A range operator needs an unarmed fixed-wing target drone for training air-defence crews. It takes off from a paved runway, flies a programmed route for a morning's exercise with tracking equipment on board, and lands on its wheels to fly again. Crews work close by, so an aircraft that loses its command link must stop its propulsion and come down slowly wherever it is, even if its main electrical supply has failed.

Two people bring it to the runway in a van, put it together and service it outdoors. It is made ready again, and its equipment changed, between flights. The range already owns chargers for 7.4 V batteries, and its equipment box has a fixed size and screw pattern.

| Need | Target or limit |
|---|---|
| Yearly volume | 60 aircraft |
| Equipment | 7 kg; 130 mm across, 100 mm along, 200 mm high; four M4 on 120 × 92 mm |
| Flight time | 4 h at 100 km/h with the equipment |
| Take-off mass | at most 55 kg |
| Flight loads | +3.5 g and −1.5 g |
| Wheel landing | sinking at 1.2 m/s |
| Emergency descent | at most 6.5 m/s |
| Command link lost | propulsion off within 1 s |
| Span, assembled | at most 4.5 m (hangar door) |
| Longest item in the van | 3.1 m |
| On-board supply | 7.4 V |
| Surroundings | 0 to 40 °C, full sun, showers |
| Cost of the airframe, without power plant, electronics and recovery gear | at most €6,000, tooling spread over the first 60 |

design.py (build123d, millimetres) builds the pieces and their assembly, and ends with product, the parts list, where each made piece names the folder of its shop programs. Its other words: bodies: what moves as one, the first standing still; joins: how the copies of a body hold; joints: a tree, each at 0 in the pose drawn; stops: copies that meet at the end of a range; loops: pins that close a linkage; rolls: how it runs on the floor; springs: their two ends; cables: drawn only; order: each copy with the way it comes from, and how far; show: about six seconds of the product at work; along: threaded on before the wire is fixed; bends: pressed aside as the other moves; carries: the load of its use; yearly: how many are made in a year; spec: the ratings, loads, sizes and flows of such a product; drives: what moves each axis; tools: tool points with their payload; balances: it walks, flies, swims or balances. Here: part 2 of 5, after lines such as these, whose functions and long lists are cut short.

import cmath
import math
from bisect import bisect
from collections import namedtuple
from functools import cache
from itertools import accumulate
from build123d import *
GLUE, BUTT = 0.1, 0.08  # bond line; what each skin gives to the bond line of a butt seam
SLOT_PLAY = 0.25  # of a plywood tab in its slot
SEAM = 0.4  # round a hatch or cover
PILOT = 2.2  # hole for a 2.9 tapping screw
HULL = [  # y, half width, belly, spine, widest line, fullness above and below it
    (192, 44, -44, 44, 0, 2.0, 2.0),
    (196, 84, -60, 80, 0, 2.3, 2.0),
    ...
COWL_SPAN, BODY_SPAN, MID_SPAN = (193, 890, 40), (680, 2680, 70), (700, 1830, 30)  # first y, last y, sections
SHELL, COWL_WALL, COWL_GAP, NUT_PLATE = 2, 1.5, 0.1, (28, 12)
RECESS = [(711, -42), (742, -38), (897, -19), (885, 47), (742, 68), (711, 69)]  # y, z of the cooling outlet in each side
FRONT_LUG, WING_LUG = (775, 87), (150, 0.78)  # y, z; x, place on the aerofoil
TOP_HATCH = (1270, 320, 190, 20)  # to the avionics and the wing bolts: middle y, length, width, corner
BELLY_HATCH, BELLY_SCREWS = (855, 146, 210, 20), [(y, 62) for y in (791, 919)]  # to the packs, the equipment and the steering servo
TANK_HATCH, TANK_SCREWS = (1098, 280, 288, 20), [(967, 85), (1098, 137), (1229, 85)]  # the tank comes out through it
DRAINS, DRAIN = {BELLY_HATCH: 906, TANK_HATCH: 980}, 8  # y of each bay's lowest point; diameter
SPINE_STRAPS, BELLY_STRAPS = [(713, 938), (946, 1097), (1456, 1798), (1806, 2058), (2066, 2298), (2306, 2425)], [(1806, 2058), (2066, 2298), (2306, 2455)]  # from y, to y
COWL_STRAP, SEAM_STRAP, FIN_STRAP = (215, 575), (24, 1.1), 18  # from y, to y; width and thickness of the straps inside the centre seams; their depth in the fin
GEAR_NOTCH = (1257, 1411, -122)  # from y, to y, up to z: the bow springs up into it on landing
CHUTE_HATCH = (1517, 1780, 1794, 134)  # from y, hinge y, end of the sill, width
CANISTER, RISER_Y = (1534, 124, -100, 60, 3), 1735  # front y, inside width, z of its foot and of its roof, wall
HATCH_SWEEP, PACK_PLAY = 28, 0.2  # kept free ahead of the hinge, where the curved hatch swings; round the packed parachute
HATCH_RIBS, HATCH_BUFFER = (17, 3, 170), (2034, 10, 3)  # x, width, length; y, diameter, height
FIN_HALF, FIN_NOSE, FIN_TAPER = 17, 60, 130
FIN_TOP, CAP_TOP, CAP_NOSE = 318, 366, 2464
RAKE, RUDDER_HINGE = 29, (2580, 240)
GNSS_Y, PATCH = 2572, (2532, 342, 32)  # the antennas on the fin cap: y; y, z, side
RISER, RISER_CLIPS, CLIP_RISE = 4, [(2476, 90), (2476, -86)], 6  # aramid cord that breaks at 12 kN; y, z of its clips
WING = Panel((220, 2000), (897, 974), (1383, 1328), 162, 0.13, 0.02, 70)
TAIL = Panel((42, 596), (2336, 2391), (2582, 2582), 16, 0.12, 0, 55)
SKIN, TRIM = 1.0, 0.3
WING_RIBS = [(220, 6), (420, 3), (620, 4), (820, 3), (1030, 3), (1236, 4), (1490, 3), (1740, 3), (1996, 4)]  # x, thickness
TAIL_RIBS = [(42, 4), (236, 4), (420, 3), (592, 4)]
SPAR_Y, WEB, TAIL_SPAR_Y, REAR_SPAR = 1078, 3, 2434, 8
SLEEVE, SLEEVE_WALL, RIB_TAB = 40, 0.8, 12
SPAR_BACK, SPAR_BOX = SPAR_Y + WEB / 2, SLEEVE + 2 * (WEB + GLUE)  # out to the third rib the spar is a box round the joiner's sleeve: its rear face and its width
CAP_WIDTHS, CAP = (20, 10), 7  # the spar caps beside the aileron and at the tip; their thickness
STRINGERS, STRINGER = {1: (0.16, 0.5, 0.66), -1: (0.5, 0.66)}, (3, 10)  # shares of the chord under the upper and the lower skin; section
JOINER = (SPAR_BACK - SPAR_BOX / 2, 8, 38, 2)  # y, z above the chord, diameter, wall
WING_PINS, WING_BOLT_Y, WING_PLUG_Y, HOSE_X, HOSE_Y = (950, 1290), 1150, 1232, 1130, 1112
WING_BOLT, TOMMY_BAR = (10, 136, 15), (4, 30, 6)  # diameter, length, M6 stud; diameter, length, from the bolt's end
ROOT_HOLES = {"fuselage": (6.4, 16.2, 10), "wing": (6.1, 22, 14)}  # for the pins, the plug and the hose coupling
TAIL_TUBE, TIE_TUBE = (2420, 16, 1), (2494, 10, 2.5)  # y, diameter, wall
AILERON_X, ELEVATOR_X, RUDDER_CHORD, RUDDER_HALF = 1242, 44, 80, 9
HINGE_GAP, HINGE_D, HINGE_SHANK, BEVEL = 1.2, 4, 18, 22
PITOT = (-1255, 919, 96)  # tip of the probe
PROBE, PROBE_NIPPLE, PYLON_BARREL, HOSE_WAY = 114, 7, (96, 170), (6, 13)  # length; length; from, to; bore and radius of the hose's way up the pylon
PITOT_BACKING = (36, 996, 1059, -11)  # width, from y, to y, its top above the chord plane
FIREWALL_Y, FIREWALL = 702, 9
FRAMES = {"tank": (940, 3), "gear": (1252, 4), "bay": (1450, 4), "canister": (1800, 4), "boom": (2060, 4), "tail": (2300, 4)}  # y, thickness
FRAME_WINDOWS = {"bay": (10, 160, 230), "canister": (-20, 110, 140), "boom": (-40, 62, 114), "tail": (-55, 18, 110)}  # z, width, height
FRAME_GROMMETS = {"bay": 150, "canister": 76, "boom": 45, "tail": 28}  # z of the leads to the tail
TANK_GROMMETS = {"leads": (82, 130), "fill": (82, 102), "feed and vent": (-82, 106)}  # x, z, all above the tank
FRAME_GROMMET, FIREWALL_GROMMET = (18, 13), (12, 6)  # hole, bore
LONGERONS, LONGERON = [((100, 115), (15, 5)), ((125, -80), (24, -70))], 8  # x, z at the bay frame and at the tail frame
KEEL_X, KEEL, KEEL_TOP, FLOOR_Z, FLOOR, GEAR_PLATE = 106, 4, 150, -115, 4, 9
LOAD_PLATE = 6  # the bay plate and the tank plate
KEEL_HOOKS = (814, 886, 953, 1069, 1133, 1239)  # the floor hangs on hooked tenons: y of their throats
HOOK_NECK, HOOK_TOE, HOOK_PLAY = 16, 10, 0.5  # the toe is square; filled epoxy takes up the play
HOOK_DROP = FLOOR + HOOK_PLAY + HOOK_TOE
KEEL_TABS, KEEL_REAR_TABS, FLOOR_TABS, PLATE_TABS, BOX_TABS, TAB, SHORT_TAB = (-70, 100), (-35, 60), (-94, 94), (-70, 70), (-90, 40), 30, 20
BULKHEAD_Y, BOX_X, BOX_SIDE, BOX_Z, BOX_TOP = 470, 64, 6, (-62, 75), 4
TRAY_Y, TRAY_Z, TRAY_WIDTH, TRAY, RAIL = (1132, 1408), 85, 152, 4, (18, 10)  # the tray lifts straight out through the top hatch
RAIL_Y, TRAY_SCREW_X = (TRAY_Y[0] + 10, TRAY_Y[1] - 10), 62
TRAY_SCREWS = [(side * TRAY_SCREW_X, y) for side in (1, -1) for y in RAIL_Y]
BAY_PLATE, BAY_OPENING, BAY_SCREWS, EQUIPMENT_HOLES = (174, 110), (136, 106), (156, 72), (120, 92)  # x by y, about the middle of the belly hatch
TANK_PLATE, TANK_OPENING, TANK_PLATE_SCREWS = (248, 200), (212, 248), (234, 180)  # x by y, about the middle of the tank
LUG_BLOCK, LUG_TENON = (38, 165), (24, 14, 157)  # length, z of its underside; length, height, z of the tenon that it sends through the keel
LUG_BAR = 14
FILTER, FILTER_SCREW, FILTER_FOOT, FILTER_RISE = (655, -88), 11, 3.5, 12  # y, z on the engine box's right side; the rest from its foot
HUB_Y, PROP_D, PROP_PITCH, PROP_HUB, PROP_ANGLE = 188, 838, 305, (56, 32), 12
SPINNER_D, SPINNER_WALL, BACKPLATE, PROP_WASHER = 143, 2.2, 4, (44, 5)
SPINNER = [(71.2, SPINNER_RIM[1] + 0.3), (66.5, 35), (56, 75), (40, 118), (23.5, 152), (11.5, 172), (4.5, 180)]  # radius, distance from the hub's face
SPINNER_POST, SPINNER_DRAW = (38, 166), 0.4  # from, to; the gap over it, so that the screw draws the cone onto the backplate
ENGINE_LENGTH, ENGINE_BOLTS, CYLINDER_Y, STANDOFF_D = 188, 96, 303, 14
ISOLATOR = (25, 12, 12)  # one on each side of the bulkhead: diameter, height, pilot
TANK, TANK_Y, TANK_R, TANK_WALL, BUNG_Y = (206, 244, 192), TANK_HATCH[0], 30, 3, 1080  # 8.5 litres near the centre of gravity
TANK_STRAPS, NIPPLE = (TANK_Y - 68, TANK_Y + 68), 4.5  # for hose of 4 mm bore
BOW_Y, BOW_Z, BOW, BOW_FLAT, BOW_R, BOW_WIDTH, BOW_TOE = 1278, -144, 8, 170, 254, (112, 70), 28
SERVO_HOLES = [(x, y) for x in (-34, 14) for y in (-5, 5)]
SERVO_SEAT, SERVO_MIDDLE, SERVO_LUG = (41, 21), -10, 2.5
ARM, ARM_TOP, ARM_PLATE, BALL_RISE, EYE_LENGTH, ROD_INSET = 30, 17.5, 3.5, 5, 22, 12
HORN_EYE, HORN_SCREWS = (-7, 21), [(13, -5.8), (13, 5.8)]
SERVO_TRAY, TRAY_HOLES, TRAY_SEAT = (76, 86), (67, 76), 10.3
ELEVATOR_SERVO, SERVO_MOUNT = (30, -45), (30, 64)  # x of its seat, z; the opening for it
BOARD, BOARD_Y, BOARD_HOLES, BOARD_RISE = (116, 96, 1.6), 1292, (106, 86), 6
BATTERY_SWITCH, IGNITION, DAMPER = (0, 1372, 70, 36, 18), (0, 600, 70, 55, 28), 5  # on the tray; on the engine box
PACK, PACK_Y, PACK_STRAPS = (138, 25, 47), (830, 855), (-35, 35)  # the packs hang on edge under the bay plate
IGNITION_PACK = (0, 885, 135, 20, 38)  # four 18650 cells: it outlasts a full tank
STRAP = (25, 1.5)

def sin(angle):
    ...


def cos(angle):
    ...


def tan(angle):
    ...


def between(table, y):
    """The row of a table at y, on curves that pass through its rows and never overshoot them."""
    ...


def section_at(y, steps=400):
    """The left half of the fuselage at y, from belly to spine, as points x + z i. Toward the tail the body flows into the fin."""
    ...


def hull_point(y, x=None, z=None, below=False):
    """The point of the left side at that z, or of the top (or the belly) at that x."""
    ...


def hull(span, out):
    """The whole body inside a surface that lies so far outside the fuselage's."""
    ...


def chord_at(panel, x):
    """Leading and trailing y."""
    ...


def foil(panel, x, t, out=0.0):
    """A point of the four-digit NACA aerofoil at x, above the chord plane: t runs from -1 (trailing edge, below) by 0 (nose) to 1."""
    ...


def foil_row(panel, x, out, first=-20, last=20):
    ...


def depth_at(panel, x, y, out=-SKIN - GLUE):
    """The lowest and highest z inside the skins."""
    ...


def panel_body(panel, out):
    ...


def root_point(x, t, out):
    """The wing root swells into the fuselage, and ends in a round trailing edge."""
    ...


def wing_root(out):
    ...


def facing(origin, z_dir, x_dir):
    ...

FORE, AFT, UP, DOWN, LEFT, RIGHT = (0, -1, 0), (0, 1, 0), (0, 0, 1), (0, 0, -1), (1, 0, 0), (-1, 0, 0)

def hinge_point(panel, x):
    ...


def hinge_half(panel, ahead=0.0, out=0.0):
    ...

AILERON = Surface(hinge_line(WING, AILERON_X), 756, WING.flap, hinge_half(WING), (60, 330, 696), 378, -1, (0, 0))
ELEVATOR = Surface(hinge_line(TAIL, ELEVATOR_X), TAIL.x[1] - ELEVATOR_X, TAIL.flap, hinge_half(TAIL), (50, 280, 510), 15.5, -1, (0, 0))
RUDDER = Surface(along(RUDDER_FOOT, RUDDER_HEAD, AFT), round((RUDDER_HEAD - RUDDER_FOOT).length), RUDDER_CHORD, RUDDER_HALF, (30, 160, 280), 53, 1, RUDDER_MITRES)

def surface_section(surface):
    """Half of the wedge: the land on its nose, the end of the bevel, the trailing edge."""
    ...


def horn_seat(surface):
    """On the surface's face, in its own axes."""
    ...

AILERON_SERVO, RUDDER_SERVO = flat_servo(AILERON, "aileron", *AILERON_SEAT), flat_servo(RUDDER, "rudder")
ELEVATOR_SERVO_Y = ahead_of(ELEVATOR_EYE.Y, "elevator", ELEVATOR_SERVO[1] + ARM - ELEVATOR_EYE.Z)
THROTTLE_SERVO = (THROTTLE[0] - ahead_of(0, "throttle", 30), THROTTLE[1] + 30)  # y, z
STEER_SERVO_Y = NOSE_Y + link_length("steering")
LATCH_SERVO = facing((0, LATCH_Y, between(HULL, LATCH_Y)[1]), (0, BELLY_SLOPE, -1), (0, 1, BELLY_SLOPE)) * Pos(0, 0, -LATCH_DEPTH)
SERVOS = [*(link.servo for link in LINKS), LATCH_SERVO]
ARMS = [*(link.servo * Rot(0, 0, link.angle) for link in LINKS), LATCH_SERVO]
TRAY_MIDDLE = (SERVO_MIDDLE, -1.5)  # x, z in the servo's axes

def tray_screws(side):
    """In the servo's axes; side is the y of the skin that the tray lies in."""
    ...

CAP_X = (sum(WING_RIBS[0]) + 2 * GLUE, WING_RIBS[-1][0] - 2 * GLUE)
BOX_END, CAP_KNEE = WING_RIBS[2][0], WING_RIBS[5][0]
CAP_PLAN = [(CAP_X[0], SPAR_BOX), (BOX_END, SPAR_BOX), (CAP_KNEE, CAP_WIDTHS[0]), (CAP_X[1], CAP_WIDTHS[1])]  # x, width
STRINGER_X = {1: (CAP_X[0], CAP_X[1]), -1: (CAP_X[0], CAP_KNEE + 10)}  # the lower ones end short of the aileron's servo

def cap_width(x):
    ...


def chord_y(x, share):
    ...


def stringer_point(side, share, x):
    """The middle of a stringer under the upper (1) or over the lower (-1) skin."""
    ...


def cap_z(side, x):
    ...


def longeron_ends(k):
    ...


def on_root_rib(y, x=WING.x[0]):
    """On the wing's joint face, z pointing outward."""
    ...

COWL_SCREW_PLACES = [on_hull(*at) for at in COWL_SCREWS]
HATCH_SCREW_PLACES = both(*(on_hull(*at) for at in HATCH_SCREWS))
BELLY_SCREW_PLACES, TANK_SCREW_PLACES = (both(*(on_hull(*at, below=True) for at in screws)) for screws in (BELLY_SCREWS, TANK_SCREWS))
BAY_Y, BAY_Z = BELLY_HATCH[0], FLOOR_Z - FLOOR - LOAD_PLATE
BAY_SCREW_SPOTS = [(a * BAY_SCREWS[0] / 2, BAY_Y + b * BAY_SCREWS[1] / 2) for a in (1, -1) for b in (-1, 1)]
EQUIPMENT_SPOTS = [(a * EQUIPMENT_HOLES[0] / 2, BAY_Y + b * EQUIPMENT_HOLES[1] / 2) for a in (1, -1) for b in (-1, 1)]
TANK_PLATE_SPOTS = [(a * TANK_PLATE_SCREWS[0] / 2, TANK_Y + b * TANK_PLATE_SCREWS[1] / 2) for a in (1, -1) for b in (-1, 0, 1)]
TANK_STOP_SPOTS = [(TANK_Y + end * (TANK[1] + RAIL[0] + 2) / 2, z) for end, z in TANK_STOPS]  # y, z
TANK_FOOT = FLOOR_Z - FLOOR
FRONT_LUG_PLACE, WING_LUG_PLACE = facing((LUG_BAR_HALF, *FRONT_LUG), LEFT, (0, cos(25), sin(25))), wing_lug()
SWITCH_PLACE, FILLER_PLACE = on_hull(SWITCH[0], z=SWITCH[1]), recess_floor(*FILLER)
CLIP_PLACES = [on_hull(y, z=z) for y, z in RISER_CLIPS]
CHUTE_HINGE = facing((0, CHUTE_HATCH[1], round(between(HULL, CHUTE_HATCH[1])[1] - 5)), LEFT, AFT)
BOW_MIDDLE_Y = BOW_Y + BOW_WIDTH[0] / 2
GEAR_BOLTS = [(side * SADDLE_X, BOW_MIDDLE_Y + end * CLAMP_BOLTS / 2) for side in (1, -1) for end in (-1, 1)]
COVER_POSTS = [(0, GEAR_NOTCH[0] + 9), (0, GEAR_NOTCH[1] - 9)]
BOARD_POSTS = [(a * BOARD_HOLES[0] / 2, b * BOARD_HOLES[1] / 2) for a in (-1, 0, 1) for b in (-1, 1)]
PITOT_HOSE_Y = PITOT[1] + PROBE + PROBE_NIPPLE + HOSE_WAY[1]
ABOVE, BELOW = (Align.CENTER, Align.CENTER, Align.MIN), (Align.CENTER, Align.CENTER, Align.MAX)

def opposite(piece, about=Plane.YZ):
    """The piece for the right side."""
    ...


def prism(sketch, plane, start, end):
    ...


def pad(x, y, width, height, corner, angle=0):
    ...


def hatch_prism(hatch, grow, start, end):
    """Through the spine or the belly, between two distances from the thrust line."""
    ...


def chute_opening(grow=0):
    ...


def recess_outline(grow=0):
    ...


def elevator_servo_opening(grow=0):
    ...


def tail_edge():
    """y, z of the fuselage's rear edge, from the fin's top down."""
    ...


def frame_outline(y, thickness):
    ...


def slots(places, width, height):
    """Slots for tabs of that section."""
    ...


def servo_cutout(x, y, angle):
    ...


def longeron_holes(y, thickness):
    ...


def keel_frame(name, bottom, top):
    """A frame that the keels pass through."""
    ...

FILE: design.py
def make_tank_frame():
    """Shut between the keels and under the floor: it keeps spilt petrol from the packs."""
    with BuildPart() as frame:
        with BuildSketch():
            add(keel_frame("tank", TANK_FOOT, KEEL_TOP))
            with Locations((0, FLOOR_Z + GLUE)):
                Rectangle(2 * (KEEL_X - GLUE), KEEL_TOP - FLOOR_Z + 1, align=(Align.CENTER, Align.MIN))
            with Locations(*[(side * (KEEL_X + KEEL / 2), FLOOR_Z) for side in (1, -1)]):
                Rectangle(KEEL + 2 * GLUE, 2 * (HOOK_DROP + GLUE), mode=Mode.SUBTRACT)  # a hook of each keel fills its notch
            with Locations(*TANK_GROMMETS.values()):
                Circle(FRAME_GROMMET[0] / 2, mode=Mode.SUBTRACT)
        extrude(amount=FRAMES["tank"][1])
    return frame.part


def make_gear_frame():
    """Open at the top, under the hatch. The gear plate's front edge lies in it."""
    with BuildPart() as frame:
        with BuildSketch():
            add(keel_frame("gear", FLOOR_Z - GEAR_PLATE, 250))
            with Locations((0, -156)):
                SlotOverall(130, 30, mode=Mode.SUBTRACT)
        extrude(amount=FRAMES["gear"][1])
        split(bisect_by=Plane.XZ.offset(-KEEL_TOP - 20))
    return frame.part


def rear_frame(name):
    y, thickness = FRAMES[name]
    z, width, height = FRAME_WINDOWS[name]
    with BuildPart() as frame:
        with BuildSketch():
            add(frame_outline(y, thickness))
            add([longeron_holes(y, thickness), pad(0, z, width, height, width * 0.4)], mode=Mode.SUBTRACT)
            with Locations((0, FRAME_GROMMETS[name])):
                Circle(FRAME_GROMMET[0] / 2, mode=Mode.SUBTRACT)
            if name == "bay":
                add(slots([(side * (KEEL_X + KEEL / 2), z) for side in (1, -1) for z in KEEL_REAR_TABS], KEEL, TAB), mode=Mode.SUBTRACT)
                add(slots([(x, FLOOR_Z - GEAR_PLATE / 2) for x in PLATE_TABS], TAB, GEAR_PLATE), mode=Mode.SUBTRACT)
        extrude(amount=thickness)
    return frame.part


def make_bay_frame():
    return rear_frame("bay")


def make_canister_frame():
    return rear_frame("canister")


def make_boom_frame():
    return rear_frame("boom")


def make_tail_frame():
    return rear_frame("tail")


def keel_hook():
    """On a keel's lower edge: it drops through its slot in the floor, and slides aft until its toe lies under the floor."""
    with BuildSketch() as sketch:
        Rectangle(HOOK_NECK, HOOK_DROP, align=Align.MAX)
        with Locations((0, -HOOK_DROP)):
            Rectangle(HOOK_TOE, HOOK_TOE, align=Align.MIN)
        chamfer(sketch.vertices().group_by(Axis.X)[-1], 1)
    return sketch.sketch


def hook_slots(play, ahead=0):
    """For the hooks of both keels, when these stand so far ahead of their place."""
    places = [(side * (KEEL_X + KEEL / 2), y + (HOOK_TOE - HOOK_NECK) / 2 - ahead) for side in (1, -1) for y in KEEL_HOOKS]
    return slots(places, KEEL + play - SLOT_PLAY, HOOK_NECK + HOOK_TOE + play - SLOT_PLAY)


def make_keel():
    """One of two lengthwise frames: they carry the wing's sleeve and the bridle's lugs, guide the wing bolts, and tie the firewall to the main gear."""
    front, rear = FIREWALL_Y + FIREWALL, FRAMES["bay"][0]
    y, z, lug = JOINER[0], WING.z + JOINER[1], round(WING_LUG_PLACE.position.Y)
    horns = [(lug + 34, KEEL_TOP), (lug + 24, 200), (WING_BOLT_Y - 10, 200), (WING_BOLT_Y - 16, KEEL_TOP), (y + 50, KEEL_TOP), (y + 22, z + 39), (y - 22, z + 39), (y - 68, KEEL_TOP)]
    with BuildPart() as keel:
        with BuildSketch():
            Polygon((front, FLOOR_Z), (rear, FLOOR_Z), (rear, KEEL_TOP - 12), (y + 300, KEEL_TOP), *horns, (front, KEEL_TOP), align=None)
            with Locations(*[(front, z) for z in KEEL_TABS]):
                Rectangle(2 * FIREWALL, TAB)
            with Locations(*[(rear, z) for z in KEEL_REAR_TABS]):
                Rectangle(2 * FRAMES["bay"][1], TAB)
            with Locations(*[(throat, FLOOR_Z) for throat in KEEL_HOOKS]):
                add(keel_hook())
            for centre, d in (((y, z), SLEEVE + 2 * GLUE), (FRONT_LUG, LUG_BAR + 2 * GLUE), ((WING_BOLT_Y, on_root_rib(WING_BOLT_Y).position.Z), WING_BOLT[0] + 1)):
                with Locations(centre):
                    Circle(d / 2, mode=Mode.SUBTRACT)
            add([slots([(lug, LUG_TENON[2])], *LUG_TENON[:2]), slots([*((at, TRAY_Z - RAIL[1] / 2) for at in RAIL_Y), *TANK_STOP_SPOTS], *RAIL)], mode=Mode.SUBTRACT)
            add([pad(826, -14, 176, 142, 30), pad(860, 100, 108, 50, 20), pad(1024, 8, 66, 186, 30), pad(1144, -14, 126, 142, 30), pad(1352, -18, 140, 135, 30)], mode=Mode.SUBTRACT)
        extrude(amount=KEEL)
    return keel.part


def make_floor():
    """Carries the steering servo, the bay plate and the tank plate."""
    front, step, rear = FIREWALL_Y + FIREWALL, sum(FRAMES["tank"]), FRAMES["gear"][0]
    with BuildPart() as floor:
        with BuildSketch():
            for start, width in ((front, 2 * (KEEL_X + KEEL)), (step, TANK_PLATE[0])):
                with Locations((0, (start + rear) / 2)):
                    Rectangle(width, rear - start)
            with Locations(*[(x, front) for x in FLOOR_TABS]):
                Rectangle(SHORT_TAB, 2 * FIREWALL)
            add([pad(0, front, 120, 28, 6), pad(0, BAY_Y, *BAY_OPENING, 6), pad(0, TANK_Y, *TANK_OPENING, TANK_R), servo_cutout(0, STEER_SERVO_Y, -90)], mode=Mode.SUBTRACT)
            add(hook_slots(HOOK_PLAY, ahead=HOOK_TOE), mode=Mode.SUBTRACT)
            with Locations(*BAY_SCREW_SPOTS, *TANK_PLATE_SPOTS):
                Circle(2.25, mode=Mode.SUBTRACT)
        extrude(amount=FLOOR)
    return floor.part


def make_tank_plate():
    """Comes out through the tank hatch, with the tank strapped on it."""
    with BuildPart() as plate:
        with BuildSketch():
            add(pad(0, TANK_Y, *TANK_PLATE, 6))
            add(pad(0, TANK_Y, 170, 110, 20), mode=Mode.SUBTRACT)
            add(slots([(side * (TANK[0] / 2 + 1), y) for side in (1, -1) for y in TANK_STRAPS], 4, STRAP[0] + 1), mode=Mode.SUBTRACT)
            add(hook_slots(play=2), mode=Mode.SUBTRACT)
            with Locations(*TANK_PLATE_SPOTS):
                Circle(2.25, mode=Mode.SUBTRACT)
        extrude(amount=LOAD_PLATE)
    return plate.part


def make_bay_plate():
    """Comes out through the belly hatch, with the equipment on top and the three packs beneath."""
    with BuildPart() as plate:
        with BuildSketch():
            add(pad(0, BAY_Y, *BAY_PLATE, 6))
            with Locations(*BAY_SCREW_SPOTS, *EQUIPMENT_SPOTS):
                Circle(2.25, mode=Mode.SUBTRACT)
            add(slots([(x, y + side * (PACK[1] / 2 + 1)) for x in PACK_STRAPS for y, side in zip(PACK_Y, (-1, 1))], STRAP[0] + 1, 4), mode=Mode.SUBTRACT)
            add(slots([(0, IGNITION_PACK[1] + side * (IGNITION_PACK[3] / 2 + 1)) for side in (1, -1)], STRAP[0] + 1, 4), mode=Mode.SUBTRACT)
        extrude(amount=LOAD_PLATE)
    return plate.part


def make_gear_plate():
    front, rear = FRAMES["gear"][0], FRAMES["bay"][0]
    with BuildPart() as plate:
        with BuildSketch():
            with Locations((0, (front + rear) / 2)):
                Rectangle(2 * (KEEL_X + KEEL), rear - front)
            with Locations(*[(x, rear) for x in PLATE_TABS]):
                Rectangle(TAB, 2 * FRAMES["bay"][1])
            add(pad(0, BOW_MIDDLE_Y, 50, 96, 20), mode=Mode.SUBTRACT)
            with Locations(*GEAR_BOLTS):
                Circle(4.05, mode=Mode.SUBTRACT)
        extrude(amount=GEAR_PLATE)
        with Locations(*COVER_POSTS):
            Hole(PILOT / 2)
    return plate.part


def make_box_side():
    front, (bottom, top) = BULKHEAD_Y + FIREWALL, BOX_Z
    with BuildPart() as side:
        with BuildSketch():
            Polygon((front, bottom), (front + 90, bottom), (FIREWALL_Y, -135), (FIREWALL_Y, top), (front, top), align=None)
            with Locations(*[(FIREWALL_Y, z) for z in BOX_TABS]):
                Rectangle(2 * FIREWALL, SHORT_TAB)
            with Locations((front, 6)):
                Rectangle(2 * FIREWALL, 2 * TAB)
            add([pad(535, 22, 70, 60, 18), pad(640, -8, 76, 116, 22), servo_cutout(*THROTTLE_SERVO, 180)], mode=Mode.SUBTRACT)
        extrude(amount=BOX_SIDE)
        with Locations(*[(FILTER[0], FILTER[1] + end * FILTER_SCREW) for end in (1, -1)]):
            Hole(PILOT / 2)
    return side.part


def make_box_top():
    with BuildPart() as top:
        with BuildSketch():
            with Locations((0, (BULKHEAD_Y + FIREWALL_Y) / 2)):
                Rectangle(2 * (BOX_X + BOX_SIDE), FIREWALL_Y - BULKHEAD_Y)
            add(slots([(side * (IGNITION[2] / 2 + 1), IGNITION[1]) for side in (1, -1)], 4, STRAP[0] + 1), mode=Mode.SUBTRACT)
            add([pad(0, 526, 96, 62, 16), pad(0, 666, 96, 40, 16)], mode=Mode.SUBTRACT)  # to the isolators' bolts and the brace's screws
        extrude(amount=BOX_TOP)
    return top.part


def make_engine_bulkhead():
    with BuildPart() as bulkhead:
        with BuildSketch():
            with Locations((0, sum(BOX_Z) / 2)):
                Rectangle(2 * (BOX_X + BOX_SIDE), BOX_Z[1] - BOX_Z[0])
            add(slots([(side * (BOX_X + BOX_SIDE), 6) for side in (1, -1)], 2 * BOX_SIDE, 2 * TAB), mode=Mode.SUBTRACT)
            Circle(32, mode=Mode.SUBTRACT)
            with GridLocations(ENGINE_BOLTS, ENGINE_BOLTS, 2, 2):
                Circle(ISOLATOR[2] / 2, mode=Mode.SUBTRACT)
        extrude(amount=FIREWALL)
    return bulkhead.part


def make_equipment_tray():
    with BuildPart() as tray:
        with BuildSketch():
            add(pad(0, sum(TRAY_Y) / 2, TRAY_WIDTH, TRAY_Y[1] - TRAY_Y[0], 6))
            add(pad(0, BOARD_Y, 96, 62, 10), mode=Mode.SUBTRACT)
            with Locations(*TRAY_SCREWS, *[(x, BOARD_Y + y) for x, y in BOARD_POSTS]):
                Circle(1.7, mode=Mode.SUBTRACT)
        extrude(amount=TRAY)
    return tray.part


RAIL_LENGTH = 2 * (KEEL_X + KEEL)


def make_tray_rail():
    """Through both keels."""
    with BuildPart() as rail:
        Box(RAIL_LENGTH, *RAIL, align=BELOW)
        with GridLocations(2 * TRAY_SCREW_X, 0, 2, 1):
            Hole(PILOT / 2)
    return rail.part


def strip(width, height, length):
    with BuildPart() as bar:
        Box(width, height, length, align=ABOVE)
    return bar.part


def tube(d, wall, length):
    with BuildPart() as bar:
        with BuildSketch():
            Circle(d / 2)
            Circle(d / 2 - wall, mode=Mode.SUBTRACT)
        extrude(amount=length)
    return bar.part


def make_tank_stop():
    """Through both keels: it holds the full tank against the parachute's opening shock."""
    return strip(*RAIL, RAIL_LENGTH)


def longeron_length(k):
    a, b = longeron_ends(k)
    return round((b - a).length)


def make_upper_longeron():
    return strip(LONGERON, LONGERON, longeron_length(0))


def make_lower_longeron():
    return strip(LONGERON, LONGERON, longeron_length(1))


def root_rib_holes(pin, plug, hose):
    """Where the sleeve, the pins, the plug and the pitot hose cross the wing's joint."""
    with BuildSketch() as sketch:
        for y, d in (*((y, pin) for y in WING_PINS), (WING_PLUG_Y, plug), (HOSE_Y, hose)):
            with Locations((y, on_root_rib(y).position.Z - WING.z)):
                Circle(d / 2)
        with Locations(JOINER[:2]):
            Circle(SLEEVE / 2 + GLUE)
    return sketch.sketch


def make_fuselage_root_rib():
    with BuildPart() as rib:
        with BuildSketch():
            with BuildLine():
                row = [root_point(WING.x[0], k / 20, -SHELL - 1.5 * GLUE) for k in range(-19, 20)]
                edge = Spline(*[(p.Y, p.Z - WING.z) for p in row])
                Line(edge @ 1, edge @ 0)
            make_face()
            add(root_rib_holes(*ROOT_HOLES["fuselage"]), mode=Mode.SUBTRACT)
            with Locations((WING_BOLT_Y, on_root_rib(WING_BOLT_Y).position.Z - WING.z)):
                Circle(3.3, mode=Mode.SUBTRACT)
        extrude(amount=WING_RIBS[0][1])
    return rib.part


FIN_POST = 9
FIN_POST_PLACE = RUDDER.place * facing((-HINGE_GAP, 0, 0), RIGHT, AFT)


def make_fin_post():
    """x across the fin, y down along the rudder's hinge."""
    spots = range(-70, 296, 15)
    at = lambda s, ahead: (RUDDER.place * Pos(-HINGE_GAP - ahead, 0, s)).position
    half = lambda s: min(hull_point(round(p.Y, 1), z=p.Z).X for p in (at(s, 0), at(s, FIN_POST))) - SHELL - 1.5 * GLUE
    with BuildPart() as post:
        with BuildSketch():
            with BuildLine():
                edge = Spline(*[(half(s), -s) for s in spots])
                mirror(about=Plane.YZ)
                for end in (edge @ 0, edge @ 1):
                    Line(end, (-end.X, end.Y))
            make_face()
        extrude(amount=FIN_POST)
        with Locations(*[(0, -s) for s in RUDDER.hinges]):
            Hole(HINGE_D / 2 + 0.05)
    return post.part


# ---------------------------------------------------------------- inside the wings and the tailplane

def rear_spar_y(panel, x):
    return chord_at(panel, x)[1] - panel.flap - HINGE_GAP - REAR_SPAR


def rib_outline(panel, x, thickness):
    """From the nose to the rear spar, whose face leans with the camber."""
    with BuildSketch() as sketch:
        with BuildLine():
            edge = Spline(*[(p.Y, p.Z) for p in foil_row(panel, x + thickness, -SKIN - GLUE, -19, 19)])
            Line(edge @ 1, edge @ 0)
        make_face()
        hinge = hinge_point(panel, x + thickness)
        lean = math.degrees(math.atan2(panel.z - hinge.Z, panel.flap))
        with Locations(Pos(hinge.Y, hinge.Z - panel.z) * Rot(0, 0, lean) * Pos(-HINGE_GAP - REAR_SPAR - 1.5 * GLUE, 0)):
            Rectangle(200, 100, align=(Align.MIN, Align.CENTER), mode=Mode.SUBTRACT)
    return sketch.sketch


def rib_window(panel, x, front, rear, rim):
    with BuildSketch() as sketch:
        with BuildLine():
            ends = [(y, depth_at(panel, x, y, -SKIN - rim)) for y in (front, rear)]
            (a, (a0, a1)), (b, (b0, b1)) = ends
            Line((a, a0), (b, b0))
            ThreePointArc((b, b0), (b + (b1 - b0) * 0.4, (b0 + b1) / 2), (b, b1))
            Line((b, b1), (a, a1))
            ThreePointArc((a, a1), (a - (a1 - a0) * 0.4, (a0 + a1) / 2), (a, a0))
        make_face()
    return sketch.sketch


def rib_cell(x, front, rear):
    """A window of a wing rib, between the posts that carry spars and stringers."""
    (a, (a0, a1)), (b, (b0, b1)) = ((y, depth_at(WING, x, y, -SKIN - 7)) for y in (front + 8, rear - 8))
    with BuildSketch() as sketch:
        Polygon((a, a0), (b, b0), (b, b1), (a, a1), align=None)
        fillet(sketch.vertices(), 4)
    return sketch.sketch


def nose_strip_section():
    """From the leading edge aft. It fits the tip's nose; toward the root filled epoxy beds it."""
    lead = chord_at(WING, WING.x[1])[0]
    half = [(round(p.Y - lead, 1), round(p.Z + 0.05, 1)) for p in (foil(WING, WING.x[1], -t, -SKIN - GLUE) for t in (0.025, 0.07, 0.12))]
    return [*half, *((x, -y) for x, y in half[::-1])]


def inner_rib(k):
    """The outline of a rib between root and tip: it butts on the nose strip and is notched for the stringers."""
    x, thickness = WING_RIBS[k]
    posts = [SPAR_BACK + 4, *(chord_y(x, share) for share in STRINGERS[-1]), rear_spar_y(WING, x) - 4]
    with BuildSketch() as sketch:
        add(rib_outline(WING, x, thickness))
        with Locations((chord_y(x + thickness, 0) + nose_strip_section()[2][0] + GLUE, 0)):
            Rectangle(20, 40, align=(Align.MAX, Align.CENTER), mode=Mode.SUBTRACT)
        for side, shares in STRINGERS.items():
            if x < STRINGER_X[side][1]:
                middles = [stringer_point(side, share, x + thickness / 2) for share in shares]
                add(slots([(p.Y, p.Z + side * 2) for p in middles], STRINGER[0], STRINGER[1] + 4), mode=Mode.SUBTRACT)
        add([rib_cell(x, *ends) for ends in zip(posts, posts[1:])], mode=Mode.SUBTRACT)
    return sketch.sketch


def box_rib(way):
    """The spar's box parts the second rib in two: behind (1) and ahead (-1), each with a tab in its web."""
    with BuildPart() as rib:
        with BuildSketch():
            add(inner_rib(1))
            with Locations((JOINER[0] + way * (SPAR_BOX / 2 + 200), 0)):
                Rectangle(400, 100, mode=Mode.INTERSECT)
            with Locations((JOINER[0] + way * SPAR_BOX / 2, JOINER[1])):
                Rectangle(2 * WEB, RIB_TAB)
        extrude(amount=WING_RIBS[1][1])
    return rib.part


def make_nose_rib():
    return box_rib(-1)


def make_wing_rib(k):
    """Rib k from the root. Those between the spar's box and the tip lap into its web and are notched for its caps."""
    if k == 1:
        return box_rib(1)
    x, thickness = WING_RIBS[k]
    with BuildPart() as rib:
        with BuildSketch():
            if 0 < k < len(WING_RIBS) - 1:
                width = round(cap_width(x), 1)
                add(inner_rib(k))
                add(slots([(SPAR_BACK - width / 2, cap_z(side, x + thickness / 2) + side * 5) for side in (1, -1)], width, CAP + 10), mode=Mode.SUBTRACT)
                add([slots([(SPAR_Y, JOINER[1] - 20)], WEB, 40), rib_cell(x, chord_y(x, STRINGERS[1][0]), SPAR_BACK - width)], mode=Mode.SUBTRACT)
            else:
                add(rib_outline(WING, x, thickness))
            if k == 0:
                add(root_rib_holes(*ROOT_HOLES["wing"]), mode=Mode.SUBTRACT)
                with Locations((WING_BOLT_Y, on_root_rib(WING_BOLT_Y).position.Z - WING.z)):
                    Circle(4.05, mode=Mode.SUBTRACT)
        extrude(amount=thickness)
    return rib.part


def make_trailing_rib():
    """Closes the wing behind the rear spar, at the root and beside the aileron; in the aileron's axes."""
    with BuildPart() as rib:
        with BuildSketch():
            half = hinge_half(WING, 0, -SKIN) - 0.2
            Polygon((GLUE - HINGE_GAP, -half), (WING.flap - 16, -1.9), (WING.flap - 16, 1.9), (GLUE - HINGE_GAP, half), align=None)
        extrude(amount=3)
    return rib.part


def spar_web(ribs, low, high, lap, *openings):
    """Stands between the first and the last of these ribs; the others lap into it from above."""
    root, tip = sum(ribs[0]) + GLUE, ribs[-1][0] - GLUE
    with BuildPart() as web:
        with BuildSketch():
            Polygon((root, low(root)), (tip, low(tip)), (tip, high(tip)), (root, high(root)), align=None)
            for x, thickness in ribs[1:-1]:
                add(slots([(x + thickness / 2, lap + 20)], thickness, 40), mode=Mode.SUBTRACT)
            for opening in openings:
                add(opening, mode=Mode.SUBTRACT)
        extrude(amount=WEB)
    return web.part


def main_web(ribs, *openings):
    inset, (x, thickness) = CAP / 2 + GLUE, WING_RIBS[1]
    tab = slots([(x + thickness / 2, JOINER[1])], thickness, RIB_TAB)
    return spar_web(ribs, lambda x: cap_z(-1, x) + inset, lambda x: cap_z(1, x) - inset, JOINER[1], tab, *openings)


def make_wing_web():
    return main_web([WING_RIBS[0], *WING_RIBS[2:]], pad(HOSE_X, JOINER[1], 24, 14, 6))


def make_box_web():
    """Closes the spar ahead of the sleeve, so that the joiner bears on both webs and both caps."""
    return main_web([WING_RIBS[0], WING_RIBS[2]])


def stringer_length(side):
    return math.floor(STRINGER_X[side][1] - STRINGER_X[side][0])


def make_upper_stringer():
    """The stringers keep the skins from buckling up to the rated load. The skins are bonded at 40 C, so that they stay taut in the sun."""
    return strip(*STRINGER, stringer_length(1))


def make_lower_stringer():
    return strip(*STRINGER, stringer_length(-1))


def make_nose_strip():
    """Both skins close on it at the leading edge."""
    with BuildPart() as nose:
        with BuildSketch():
            Polygon(*nose_strip_section(), align=None)
        extrude(amount=stringer_length(1))
    return nose.part


def make_tail_web():
    return spar_web(TAIL_RIBS, lambda x: depth_at(TAIL, x, TAIL_SPAR_Y)[0] + GLUE, lambda x: depth_at(TAIL, x, TAIL_SPAR_Y)[1] - GLUE, 0)

def make_spar_cap():
    """The grain runs along x, and so does its rear edge."""
    with BuildPart() as cap:
        with BuildSketch():
            Polygon((0, 0), *((x - CAP_X[0], -width) for x, width in CAP_PLAN), (CAP_X[1] - CAP_X[0], 0), align=None)
        extrude(amount=CAP)
    return cap.part


def rear_spar_section(panel):
    front, rear = (hinge_half(panel, ahead, -SKIN - 1.5 * GLUE) for ahead in (HINGE_GAP + REAR_SPAR, HINGE_GAP))
    return [(-HINGE_GAP - REAR_SPAR, -front), (-HINGE_GAP, -rear), (-HINGE_GAP, rear), (-HINGE_GAP - REAR_SPAR, front)]


def rear_spar_span(panel, surface):
    """From and to, along the surface's hinge line."""
    return math.ceil(panel.x[0] - surface.place.position.X), round(panel.x[1] - surface.place.position.X)


def rear_spar(panel, surface):
    start, end = rear_spar_span(panel, surface)
    with BuildPart() as spar:
        with BuildSketch(Plane.XY.offset(start)):
            Polygon(*rear_spar_section(panel), align=None)
        extrude(amount=end - start)
        with Locations(*[facing((-HINGE_GAP, 0, z), LEFT, AFT) for z in surface.hinges]):
            Hole(HINGE_D / 2 + 0.05, 20)
    return spar.part


def make_wing_rear_spar():
    return rear_spar(WING, AILERON)


def make_tail_rear_spar():
    return rear_spar(TAIL, ELEVATOR)


def make_tail_rib(k):
    x, thickness = TAIL_RIBS[k]
    tip = k == len(TAIL_RIBS) - 1
    with BuildPart() as rib:
        with BuildSketch():
            add(rib_outline(TAIL, x, thickness))
            with Locations((TIE_TUBE[0], 0)):
                Circle(3.3 if tip else TIE_TUBE[1] / 2 + GLUE, mode=Mode.SUBTRACT)
            if k < 2:
                with Locations((TAIL_TUBE[0], 0)):
                    Circle(TAIL_TUBE[1] / 2 + GLUE, mode=Mode.SUBTRACT)
            if k and not tip:
                add(slots([(TAIL_SPAR_Y, -20)], WEB, 40), mode=Mode.SUBTRACT)
        extrude(amount=thickness)
    return rib.part


JOINER_HALF, TAIL_TUBE_HALF, TIE_HALF = BOX_END, sum(TAIL_RIBS[1]) + 10, TAIL_RIBS[-1][0]
JOINER_LENGTH, TIE_THREAD = 2 * JOINER_HALF - 1, 16


def make_wing_joiner():
    return tube(*JOINER[2:], JOINER_LENGTH)


def make_wing_sleeve():
    return tube(SLEEVE, SLEEVE_WALL, JOINER_HALF - WING.x[0])


def make_centre_sleeve():
    return tube(SLEEVE, SLEEVE_WALL, 2 * WING.x[0])


def make_tail_joiner():
    return tube(*TAIL_TUBE[1:], 2 * TAIL_TUBE_HALF)


def make_tie_tube():
    """Its end screws clamp the tip ribs, and so keep the tailplane's halves on their joiner."""
    with BuildPart() as tie:
        add(tube(*TIE_TUBE[1:], 2 * TIE_HALF))
        with Locations((0, 0, 0), (0, 0, 2 * TIE_HALF)):
            Hole(3, TIE_THREAD)  # M6
    return tie.part



def surface_outline(surface):
    half = surface_section(surface)
    return [*((x, -y) for x, y in half), *half[::-1]]


def surface_holes(surface):
    """Place, diameter and depth: the hinges' sockets and the horn's pilots."""
    sockets = [(facing((HINGE_GAP, 0, z), RIGHT, AFT), HINGE_D + 0.1, HINGE_SHANK + 1) for z in surface.hinges]
    return [*sockets, *((horn_seat(surface) * Pos(x, y), PILOT, 8) for x, y in HORN_SCREWS)]


@cache
def control_surface(surface_name):
    surface = {"aileron": AILERON, "elevator": ELEVATOR, "rudder": RUDDER}[surface_name]
    with BuildPart() as wedge:
        with BuildSketch(Plane.XY.offset(-10)):
            Polygon(*surface_outline(surface), align=None)
        extrude(amount=surface.length + 100)
        for z, mitre, keep in zip((0, surface.length), surface.mitres, (Keep.TOP, Keep.BOTTOM)):
            split(bisect_by=Plane((0, 0, z), z_dir=(-sin(mitre), 0, cos(mitre))), keep=keep)
        for at, d, depth in surface_holes(surface):
            with Locations(at):
                Hole(d / 2, depth)
    return wedge.part


def make_left_aileron():
    return control_surface("aileron")


def make_right_aileron():
    return opposite(control_surface("aileron"), Plane.XZ)


def make_left_elevator():
    return control_surface("elevator")


def make_right_elevator():
    return opposite(control_surface("elevator"), Plane.XZ)


def make_rudder():
    return control_surface("rudder")


# ---------------------------------------------------------------- sintered nylon fittings

def block(x0, x1, y0, y1, z0, z1):
    return Solid.make_box(x1 - x0, y1 - y0, z1 - z0, Plane((x0, y0, z0)))


def tray_plate(side, grow, start, end):
    """The tray's outline, between two distances from the servo's middle plane."""
    return prism(pad(*TRAY_MIDDLE, SERVO_TRAY[0] + 2 * grow, SERVO_TRAY[1] + 2 * grow, 5 + grow), Plane.XZ, *sorted((-side * start, -side * end)))


def servo_tray(body, side, slot):
    """A cover flush with the skin, which carries its servo on two posts; in the servo's axes."""
    with BuildPart() as tray:
        add(tray_plate(side, 0, TRAY_SEAT, 40))
        add(body, mode=Mode.INTERSECT)
        with Locations((SERVO_MIDDLE, side * 0.5, 0)):
            with GridLocations(SERVO_SEAT[0] + 8, 0, 2, 1):
                Box(8, 21, 9, align=BELOW)
        with Locations(*SERVO_HOLES):
            Hole(PILOT / 2, 12)
        with Locations(*tray_screws(side)):
            Cylinder(1.6, 8, mode=Mode.SUBTRACT)
            Cylinder(3, 20, align=ABOVE, mode=Mode.SUBTRACT)
        if slot:
            add(prism(pad(0, ARM_TOP - ARM_PLATE / 2, 30, 6, 2), Plane.XZ, -30, 30), mode=Mode.SUBTRACT)
    return tray.part


def servo_frame(room, side):
    """Bonded inside the skin, round the tray's opening."""
    with BuildPart() as frame:
        add(tray_plate(side, 7, TRAY_SEAT - 7, 40))
        add(room, mode=Mode.INTERSECT)
        add(tray_plate(side, SEAM, TRAY_SEAT, 50), mode=Mode.SUBTRACT)
        add(prism(pad(*TRAY_MIDDLE, 59, SERVO_TRAY[1] - 4, 3), Plane.XZ, -50, 50), mode=Mode.SUBTRACT)
        with Locations(*tray_screws(side)):
            Hole(PILOT / 2, 12)
    return frame.part


@cache
def make_left_aileron_tray():
    return servo_tray(AILERON_SERVO.inverse() * Pos(0, 0, WING.z) * panel_body(WING, 0), -1, True)


def make_right_aileron_tray():
    return opposite(make_left_aileron_tray(), Plane.XZ)


@cache
def make_left_aileron_frame():
    return servo_frame(AILERON_SERVO.inverse() * Pos(0, 0, WING.z) * panel_body(WING, -SKIN - GLUE), -1)


def make_right_aileron_frame():
    return opposite(make_left_aileron_frame(), Plane.XZ)


def make_rudder_tray():
    return servo_tray(RUDDER_SERVO.inverse() * hull(BODY_SPAN, 0), -1, False)


def make_rudder_frame():
    return servo_frame(RUDDER_SERVO.inverse() * hull(BODY_SPAN, -SHELL - GLUE), -1)


def make_elevator_servo_mount():
    """Reaches from skin to skin inside the tail, and takes two servos back to back."""
    x, z = ELEVATOR_SERVO
    with BuildPart() as mount:
        add(prism(elevator_servo_opening(5), Plane.YZ, -50, 50))
        add(hull(BODY_SPAN, -SHELL - GLUE), mode=Mode.INTERSECT)
        add([prism(elevator_servo_opening(), Plane.YZ, *ends) for ends in ((x, 60), (-60, -x))], mode=Mode.SUBTRACT)
        with Locations((0, ELEVATOR_SERVO_Y, z + SERVO_MIDDLE)):
            Box(100, SERVO_SEAT[1], SERVO_SEAT[0], mode=Mode.SUBTRACT)
            Box(2 * x - 20, 60, SERVO_SEAT[0] + 18, mode=Mode.SUBTRACT)
        with Locations(*SERVOS[2:4]):
            with Locations(*SERVO_HOLES):
                Hole(PILOT / 2, 12)
    return mount.part


@cache
def make_left_tail_fairing():
    with BuildPart() as fairing:
        with BuildSketch(Plane.YZ.offset(TAIL.x[0])):
            with BuildLine():
                edge = Spline(*[(p.Y, p.Z + TAIL.z) for p in foil_row(TAIL, TAIL.x[0], 0)])
                Line(edge @ 1, edge @ 0)
            make_face()
            for y, d, _ in (TAIL_TUBE, TIE_TUBE):
                with Locations((y, TAIL.z)):
                    Circle(d / 2 + GLUE, mode=Mode.SUBTRACT)
            with Locations((0, TAIL.z)):
                add([rib_window(TAIL, TAIL.x[0], *ends, 2.5) for ends in ((2358, 2397), (2444, 2478))], mode=Mode.SUBTRACT)
        extrude(amount=TAIL.x[0] - 2, dir=RIGHT)
        add(hull(BODY_SPAN, GLUE), mode=Mode.SUBTRACT)
    return fairing.part


def make_right_tail_fairing():
    return opposite(make_left_tail_fairing())


def make_stern_cap():
    """Closes the tail under the rudder."""
    edge = tail_edge()[1:]
    inner = [(edge[0][0] + 0.3, edge[0][1]), *edge[1:], *((y - 5, z + rise) for (y, z), rise in zip(edge[:0:-1], (2, 2, 1, -4))), (edge[0][0] - 4 * tan(RAKE) + 0.3, edge[0][1] - 4)]
    with BuildPart() as cap:
        with BuildSketch(Plane.YZ):
            Polygon(*inner, align=None)
        extrude(amount=30, both=True)
        add(hull(BODY_SPAN, -SHELL - GLUE), mode=Mode.INTERSECT)
    return cap.part


def make_fin_cap():
    """The antennas' platform: a spigot in the fin's open top, and a hollow pod."""
    with BuildPart() as cap:
        with BuildSketch(Plane.XY.offset(FIN_TOP + GLUE)):
            with Locations((0, CAP_NOSE + 44)):
                Ellipse(FIN_HALF + 0.5, 44)
            Polygon(*[(side * x, y) for side in (1, -1) for x, y in ((FIN_HALF + 0.5, CAP_NOSE + 44), (FIN_HALF + 0.5, 2586), (RUDDER_HALF, 2628), (RUDDER_HALF, 2660))[::side]], align=None)
        extrude(amount=CAP_TOP - FIN_TOP - GLUE)
        fillet(cap.faces().sort_by(Axis.Z)[-1].edges(), 3)
        split(bisect_by=Plane(FIN_POST_PLACE))
        add(hull(BODY_SPAN, -SHELL - GLUE) & block(-30, 30, CAP_NOSE + 10, 2598, FIN_TOP - 8, FIN_TOP + 1))
        add(prism(pad(0, 2540, 18, 86, 8), Plane.XY, FIN_TOP - 10, CAP_TOP - 2.5), mode=Mode.SUBTRACT)
        for cavity in (pad(0, 2534, 2 * FIN_HALF - 4, 108, 14), pad(0, 2596, 18, 44, 8)):
            add(prism(cavity, Plane.XY, FIN_TOP + 3, CAP_TOP - 2.5), mode=Mode.SUBTRACT)
        with Locations((0, GNSS_Y, CAP_TOP), facing((FIN_HALF + 0.5, *PATCH[:2]), LEFT, AFT)):
            Hole(2.5, 12)
    return cap.part


def hatch_cover(hatch, screws):
    with BuildPart() as cover:
        add(hull(MID_SPAN, 0) & hatch_prism(hatch, -SEAM, 140, 250))
        add(hull(MID_SPAN, -SHELL), mode=Mode.SUBTRACT)
        with Locations(*screws):
            Cylinder(2.25, 10, mode=Mode.SUBTRACT)
        if hatch in DRAINS:
            with Locations((0, DRAINS[hatch], 0)):
                Hole(DRAIN / 2, 250)
    return cover.part


def hatch_frame(hatch, screws):
    """Bonded inside the skin; the hatch lies on its ledge"""
    with BuildPart() as frame:
        add(hull(MID_SPAN, -SHELL - GLUE) & hatch_prism(hatch, 11, 125, 250))
        add(hull(MID_SPAN, -SHELL - 3), mode=Mode.SUBTRACT)
        add(hatch_prism(hatch, -16, 120, 260), mode=Mode.SUBTRACT)
        with Locations(*[at * Pos(0, 0, -SHELL - 1.5) for at in screws]):
            Cylinder(5.5, 8, align=BELOW)
            Cylinder(2.5, 30, mode=Mode.SUBTRACT)
    return frame.part


def make_top_hatch():
    return hatch_cover(TOP_HATCH, HATCH_SCREW_PLACES)


def make_hatch_frame():
    return hatch_frame(TOP_HATCH, HATCH_SCREW_PLACES)


def make_belly_hatch():
    return hatch_cover(BELLY_HATCH, BELLY_SCREW_PLACES)


def make_belly_frame():
    return hatch_frame(BELLY_HATCH, BELLY_SCREW_PLACES)


def make_tank_hatch():
    return hatch_cover(TANK_HATCH, TANK_SCREW_PLACES)


def make_tank_ledge():
    return hatch_frame(TANK_HATCH, TANK_SCREW_PLACES)


def seam_strap(span, inside, ends, way):
    """Bonded along the left half's spine (1) or belly (-1), it is the lip that the right half closes on"""
    width, thickness = SEAM_STRAP
    with BuildPart() as strap:
        add(hull(span, inside - GLUE) & block(-width / 2, width / 2, *ends, *sorted((0, way * 400))))
        add(hull(span, inside - GLUE - thickness), mode=Mode.SUBTRACT)
    return strap.part


def make_spine_strap(k):
    """In the fin's narrow nose its edges are trimmed to a depth."""
    first, last = SPINE_STRAPS[k]
    ys = [first - 2 + (last - first + 4) * step / 4 for step in range(5)]
    with BuildPart() as strap:
        add(seam_strap(BODY_SPAN, -SHELL, (first, last), 1))
        with BuildSketch(Plane.YZ):
            Polygon((ys[0], 0), (ys[-1], 0), *((y, section_at(y)[-1].imag - FIN_STRAP) for y in ys[::-1]), align=None)
        extrude(amount=SEAM_STRAP[0], both=True, mode=Mode.SUBTRACT)
    return strap.part


def make_belly_strap(k):
    return seam_strap(BODY_SPAN, -SHELL, BELLY_STRAPS[k], -1)


def make_cowl_strap(way):
    return seam_strap(COWL_SPAN, COWL_GAP, COWL_STRAP, way)


def make_gear_cover():
    """Closes the belly under the bow."""
    front, rear, top = GEAR_NOTCH
    with BuildPart() as cover:
        add(hull(MID_SPAN, 0) & block(-200, 200, front + SEAM, rear - SEAM, -250, top - SEAM))
        add(hull(MID_SPAN, -SHELL), mode=Mode.SUBTRACT)
        for x, y in COVER_POSTS:
            foot = between(HULL, y)[1] + 1.2
            with Locations((x, y, FLOOR_Z - GEAR_PLATE)):
                Cylinder(5.5, FLOOR_Z - GEAR_PLATE - foot, align=BELOW)
                Hole(1.6, 10)
                with Locations((0, 0, -3)):
                    Cylinder(3.5, 90, align=BELOW, mode=Mode.SUBTRACT)
        add(block(-200, 200, BOW_Y - 2, BOW_Y + BOW_WIDTH[0] + 2, BOW_Z - 2, 0), mode=Mode.SUBTRACT)
    return cover.part


def outlet_duct(filler):
    """The floor and walls of the recess through which cooling air leaves the cowl."""
    floor = Plane(FILLER_PLACE)
    with BuildPart() as scoop:
        add(prism(recess_outline(), Plane.YZ, 150, 250))
        add(block(150, 250, 690, RECESS[0][0] + 6, RECESS[0][1] + 1, RECESS[-1][1] - 1))
        split(bisect_by=floor)
    with BuildPart() as duct:
        add(hull(MID_SPAN, -SHELL - GLUE) & prism(recess_outline(3), Plane.YZ, 150, 250))
        split(bisect_by=floor.offset(-2.5))
        split(bisect_by=Plane.XZ.offset(-RECESS[0][0] - GLUE), keep=Keep.BOTTOM)
        add(scoop.part, mode=Mode.SUBTRACT)
        if filler:
            with Locations(FILLER_PLACE):
                Hole(10.2, 10)
    return duct.part


def make_left_outlet_duct():
    return outlet_duct(True)


def make_right_outlet_duct():
    return opposite(outlet_duct(False))


LUG_GRIP, LUG_HEEL = 30, 14


@cache
def make_left_front_lug_block():
    """Spreads the pull on the lug bar's end over the skin and the firewall"""
    with BuildPart() as lug:
        add(hull(MID_SPAN, -SHELL - GLUE) & block(188, 230, FIREWALL_Y + FIREWALL + GLUE, FRONT_LUG[0] + 24, 73, 104))
        with Locations(FRONT_LUG_PLACE):
            Hole(LUG_BAR / 2 + GLUE, 40)
        with BuildSketch(COWL_SCREW_PLACES[4]):
            SlotOverall(NUT_PLATE[0] + 8, NUT_PLATE[1] + 4)
        extrude(amount=-13, mode=Mode.SUBTRACT)
    return lug.part


def make_right_front_lug_block():
    return opposite(make_left_front_lug_block())


@cache
def make_left_wing_lug_block():
    """A beam from the keel to the root rib; its heel reaches down to the keel's full width"""
    y, (length, underside), keel = round(WING_LUG_PLACE.position.Y), LUG_BLOCK, KEEL_X + KEEL + GLUE
    rib, sole = WING.x[0] - WING_RIBS[0][1] - GLUE, LUG_TENON[2] - LUG_TENON[1] / 2
    with BuildPart() as lug:
        with BuildSketch(Plane.XZ.offset(-y)):
            Polygon((keel, sole), (keel + LUG_HEEL / 2, sole), (keel + LUG_HEEL, underside), (rib, underside), (rib, 250), (keel, 250), align=None)
        extrude(amount=length / 2, both=True)
        add(wing_root(-SHELL - GLUE), mode=Mode.INTERSECT)
        with Locations(WING_LUG_PLACE):
            Hole(4.25, 60)
            with Locations((0, 0, -LUG_GRIP)):
                Cylinder(12.5, 20, align=BELOW, mode=Mode.SUBTRACT)
        with BuildSketch(Plane.YZ.offset(keel)):
            with Locations((y, LUG_TENON[2])):
                Rectangle(*LUG_TENON[:2])
        extrude(amount=-KEEL - 2)
    return lug.part


def make_right_wing_lug_block():
    return opposite(make_left_wing_lug_block())


KNUCKLE_R, KNUCKLE_X = 4, (20, 30)


CANISTER_END = CHUTE_HATCH[1] - HATCH_SWEEP
CANISTER_HEIGHT = CANISTER[3] - CANISTER[2]


def make_canister_side():
    """The parachute's bay is a plywood box on the sill"""
    length, wall = CANISTER_END - CANISTER[0], CANISTER[4]
    with BuildPart() as side:
        with BuildSketch():
            Rectangle(length + 2 * wall, CANISTER_HEIGHT)
            add(slots([(end * (length / 2 + wall), 0) for end in (1, -1)], 2 * wall - SLOT_PLAY, 2 * TAB), mode=Mode.SUBTRACT)
        extrude(amount=wall)
    return side.part


def make_canister_end():
    with BuildPart() as end:
        with BuildSketch():
            Rectangle(CANISTER[1], CANISTER_HEIGHT)
            Rectangle(CANISTER[1] + 2 * CANISTER[4], 2 * TAB)
        extrude(amount=CANISTER[4])
    return end.part


def make_canister_roof():
    with BuildPart() as roof:
        Box(CANISTER[1] + 2 * CANISTER[4], CANISTER_END - CANISTER[0] + 2 * CANISTER[4], CANISTER[4], align=ABOVE)
    return roof.part


def make_hatch_sill():
    """The parachute hatch's ledge and hinge, the canister's foot, and a seat for the latch servo"""
    front, width, foot, _, wall = CANISTER
    hinge, end, start = CHUTE_HATCH[1], FRAMES["canister"][0] - GLUE, sum(FRAMES["bay"]) + GLUE
    half, axis_z = width / 2, CHUTE_HINGE.position.Z
    room = hull(MID_SPAN, -SHELL - GLUE)
    with BuildPart() as bay:
        add((room & block(-half - 12, half + 12, start, end, -200, -80)) - hull(MID_SPAN, -SHELL - 3))
        add(room & block(-half - wall, half + wall, front - wall, CANISTER_END + wall, -200, foot))
        add(room & LATCH_SERVO * block(-43, 23, -15, 15, -7, 30))
        add((hull(MID_SPAN, 0) & prism(chute_opening(-SEAM), Plane.XY, -200, -100) & block(-half - 9, half + 9, hinge + SEAM, end, -200, 0)) - hull(MID_SPAN, -SHELL - 1))
        add(block(-half, half, front, CANISTER_END, -200, 0), mode=Mode.SUBTRACT)
        with Locations(LATCH_SERVO):
            with Locations((SERVO_MIDDLE, 0)):
                Box(*SERVO_SEAT, 30, mode=Mode.SUBTRACT)
                Box(60, SERVO_SEAT[1] + 2, 30, align=ABOVE, mode=Mode.SUBTRACT)
            with Locations(*SERVO_HOLES):
                Hole(PILOT / 2, 12)
        for side in (1, -1):
            with BuildSketch(Plane.YZ.offset(side * sum(KNUCKLE_X) / 2)):
                with Locations((hinge, axis_z)):
                    Circle(KNUCKLE_R)
                Polygon((hinge + 1, axis_z - 3.5), (hinge + 12, axis_z + 9), (hinge + 1, axis_z + 9), align=None)
            extrude(amount=(KNUCKLE_X[1] - KNUCKLE_X[0]) / 2, both=True)
        with Locations(CHUTE_HINGE):
            Cylinder(1.55, 70, mode=Mode.SUBTRACT)
        with Locations((CHUTE_HATCH[3] / 2, RISER_Y, -120)):
            Cylinder(11, 60, mode=Mode.SUBTRACT)
    return bay.part


def make_parachute_hatch():
    """The latch servo's arm turns under a pad at its front. Hinged at the rear, it is blown right back against the belly, out of the parachute's way"""
    hinge, axis_z = CHUTE_HATCH[1], CHUTE_HINGE.position.Z
    with BuildPart() as hatch:
        add(hull(MID_SPAN, 0) & prism(chute_opening(-SEAM), Plane.XY, -200, -100) & block(-90, 90, 1400, hinge - SEAM, -200, 0))
        add(hull(MID_SPAN, -SHELL), mode=Mode.SUBTRACT)
        with Locations(ARMS[-1] * Pos(ARM - 3, 0, ARM_TOP - ARM_PLATE)):
            Cone(11, 6, 1.3, align=BELOW)
        with BuildSketch(Plane.YZ):
            with Locations((hinge, axis_z)):
                Circle(KNUCKLE_R)
            Polygon((hinge - 14, axis_z + 5.6), (hinge - 1, axis_z - 3.5), (hinge - 1, axis_z + 6.2), align=None)
        extrude(amount=KNUCKLE_X[0] - 0.3, both=True)
        x, width, length = HATCH_RIBS
        with BuildSketch(Plane.YZ.offset(x), Plane.YZ.offset(-x)):
            Polygon((hinge - 2, axis_z - 3), *((y, between(HULL, y)[1] + 1.2) for y in (hinge - 2, hinge - length / 2, hinge - length)), align=None)
        extrude(amount=width / 2, both=True)
        with Locations(CHUTE_HINGE):
            Cylinder(1.65, 70, mode=Mode.SUBTRACT)
        with Locations((CHUTE_HATCH[3] / 2, RISER_Y, -120)):
            Cylinder(11, 60, mode=Mode.SUBTRACT)  # the riser leaves here
    return hatch.part


def make_pitot_pylon():
    """In the aircraft's axes, about the probe's tip. The hose comes down through it onto the probe's nipple."""
    (front, rear), riser = PYLON_BARREL, PITOT_HOSE_Y - PITOT[1]
    lower_skin = Pos(-PITOT[0], -PITOT[1], WING.z - PITOT[2]) * panel_body(WING, GLUE).mirror(Plane.YZ)
    with BuildPart() as pylon:
        with BuildSketch(Plane.YZ):
            Polygon((108, 0), (168, 0), (160, 60), (78, 60), (104, 22), align=None)
        extrude(amount=6, both=True)
        fillet(pylon.edges().filter_by(lambda edge: abs(edge.center().X) > 1 and 1 < edge.center().Z < 59), 4)
        with Locations(facing((0, front, 0), FORE, LEFT)):
            Cylinder(8, rear - front, align=BELOW)
            Hole(4 + GLUE, PROBE - front)
        add(lower_skin, mode=Mode.SUBTRACT)
        with BuildLine(Plane.YZ):
            FilletPolyline((PROBE - 1, 0), (riser, 0), (riser, 70), radius=HOSE_WAY[1])
        with BuildSketch(Plane.XZ.offset(1 - PROBE)):
            Circle(HOSE_WAY[0] / 2)
        sweep(mode=Mode.SUBTRACT)
    return pylon.part


def make_pitot_backing():
    """Inside the skin, over the pylon: it takes a knock on the probe to the nearest rib. In the wing's axes"""
    width, front, rear, top = PITOT_BACKING
    rib = sum(WING_RIBS[5]) + GLUE
    with BuildPart() as backing:
        add(panel_body(WING, -SKIN - GLUE) & block(rib, rib + width, front, rear, -40, top))
        with Locations((-PITOT[0], PITOT_HOSE_Y, top)):
            Hole(4)
        mirror(about=Plane.YZ, mode=Mode.REPLACE)
    return backing.part


def make_riser_clip(k):
    """Holds the riser against the skin until the canopy pulls it out through the slit."""
    with BuildPart() as clip:
        with BuildSketch(Plane.XY.offset(-3)):
            for angle in (60, 105):
                RectangleRounded(40, 12, 2, rotation=angle)
        extrude(amount=5.5)
        Box(12, 12, 10, align=ABOVE)
        with Locations((0, 0, CLIP_RISE)):
            Cylinder(RISER / 2 + 0.3, 20, rotation=(0, 90, 0), mode=Mode.SUBTRACT)
            Box(20, RISER - 1, 6, align=ABOVE, mode=Mode.SUBTRACT)
        add(CLIP_PLACES[k].inverse() * hull(BODY_SPAN, GLUE), mode=Mode.SUBTRACT)
    return clip.part


def make_spinner():
    """Along z from the hub's face. Its skirt steps in behind the backplate's rim."""
    (base_r, base), (tip_r, tip), skirt = SPINNER[0], SPINNER[-1], SPINNER_SEAT / 2 - 0.15
    inside = [(r - SPINNER_WALL * lean, z) for (r, z), lean in zip(SPINNER[:5], (1.8, 1, 1.05, 1.1, 1.15))]
    with BuildPart() as cone:
        with BuildSketch(Plane.XZ):
            with BuildLine():
                Spline(*SPINNER)
                Spline(*inside)
                Polyline(SPINNER[0], (skirt, base), (skirt, BACKPLATE + 0.5), (skirt - 0.5, BACKPLATE), (inside[0][0], BACKPLATE), inside[0])
                Polyline(inside[-1], (8, SPINNER_POST[1] + SPINNER_DRAW), (2.2, SPINNER_POST[1] + SPINNER_DRAW), (2.2, tip), (tip_r, tip))
            make_face()
        revolve(axis=Axis.Z)
        with BuildSketch(Plane.YZ):
            with Locations((0, BACKPLATE + PROP_HUB[1] / 2 - 12)):
                RectangleRounded(45, 52, 7)
        extrude(amount=base_r + 5, both=True, mode=Mode.SUBTRACT)
    return cone.part


# ---------------------------------------------------------------- turned pieces, each along z

def tap(size, depth):
    """A blind metric thread, drilled three pitches deeper."""
    pitch = {4: 0.7, 5: 0.8, 6: 1, 8: 1.25}[size]
    Hole(size / 2, depth)
    Hole((size - pitch) / 2, depth + 3 * pitch)


def flats(across, start, end):
    """Two spanner flats between these z."""
    with Locations((0, across / 2 + 5, start), (0, -across / 2 - 5, start)):
        Box(40, 10, end - start, align=ABOVE, mode=Mode.SUBTRACT)


def turned(profile):
    """From its half section: radius, z."""
    with BuildPart() as piece:
        with BuildSketch(Plane.XZ):
            Polygon(*profile, align=None)
        revolve(axis=Axis.Z)
    return piece.part


def shaft(steps, bore=0, edge=0.5):
    """The half section of a shaft of (diameter, length) steps from z = 0; both ends, and the outer edge of each step, are chamfered."""
    ends = [0, *accumulate(length for _, length in steps)]
    points = []
    for k, (d, _) in enumerate(steps):
        start, end, r = ends[k], ends[k + 1], d / 2
        points += [(r - edge, start), (r, start + edge)] if k == 0 or steps[k - 1][0] < d else [(r, start)]
        points += [(r, end - edge), (r - edge, end)] if k == len(steps) - 1 or steps[k + 1][0] < d else [(r, end)]
    return [(bore / 2, 0), *points, (bore / 2, ends[-1])]


POST_STUD, POST_THREAD, STANDOFF_THREAD, LUG_THREAD, FOOT_THREAD, TOW_THREAD, AXLE_THREAD, AXLE_STUD = 10, 14, 18, 17, 8, 11, 14, 13  # lengths of threads
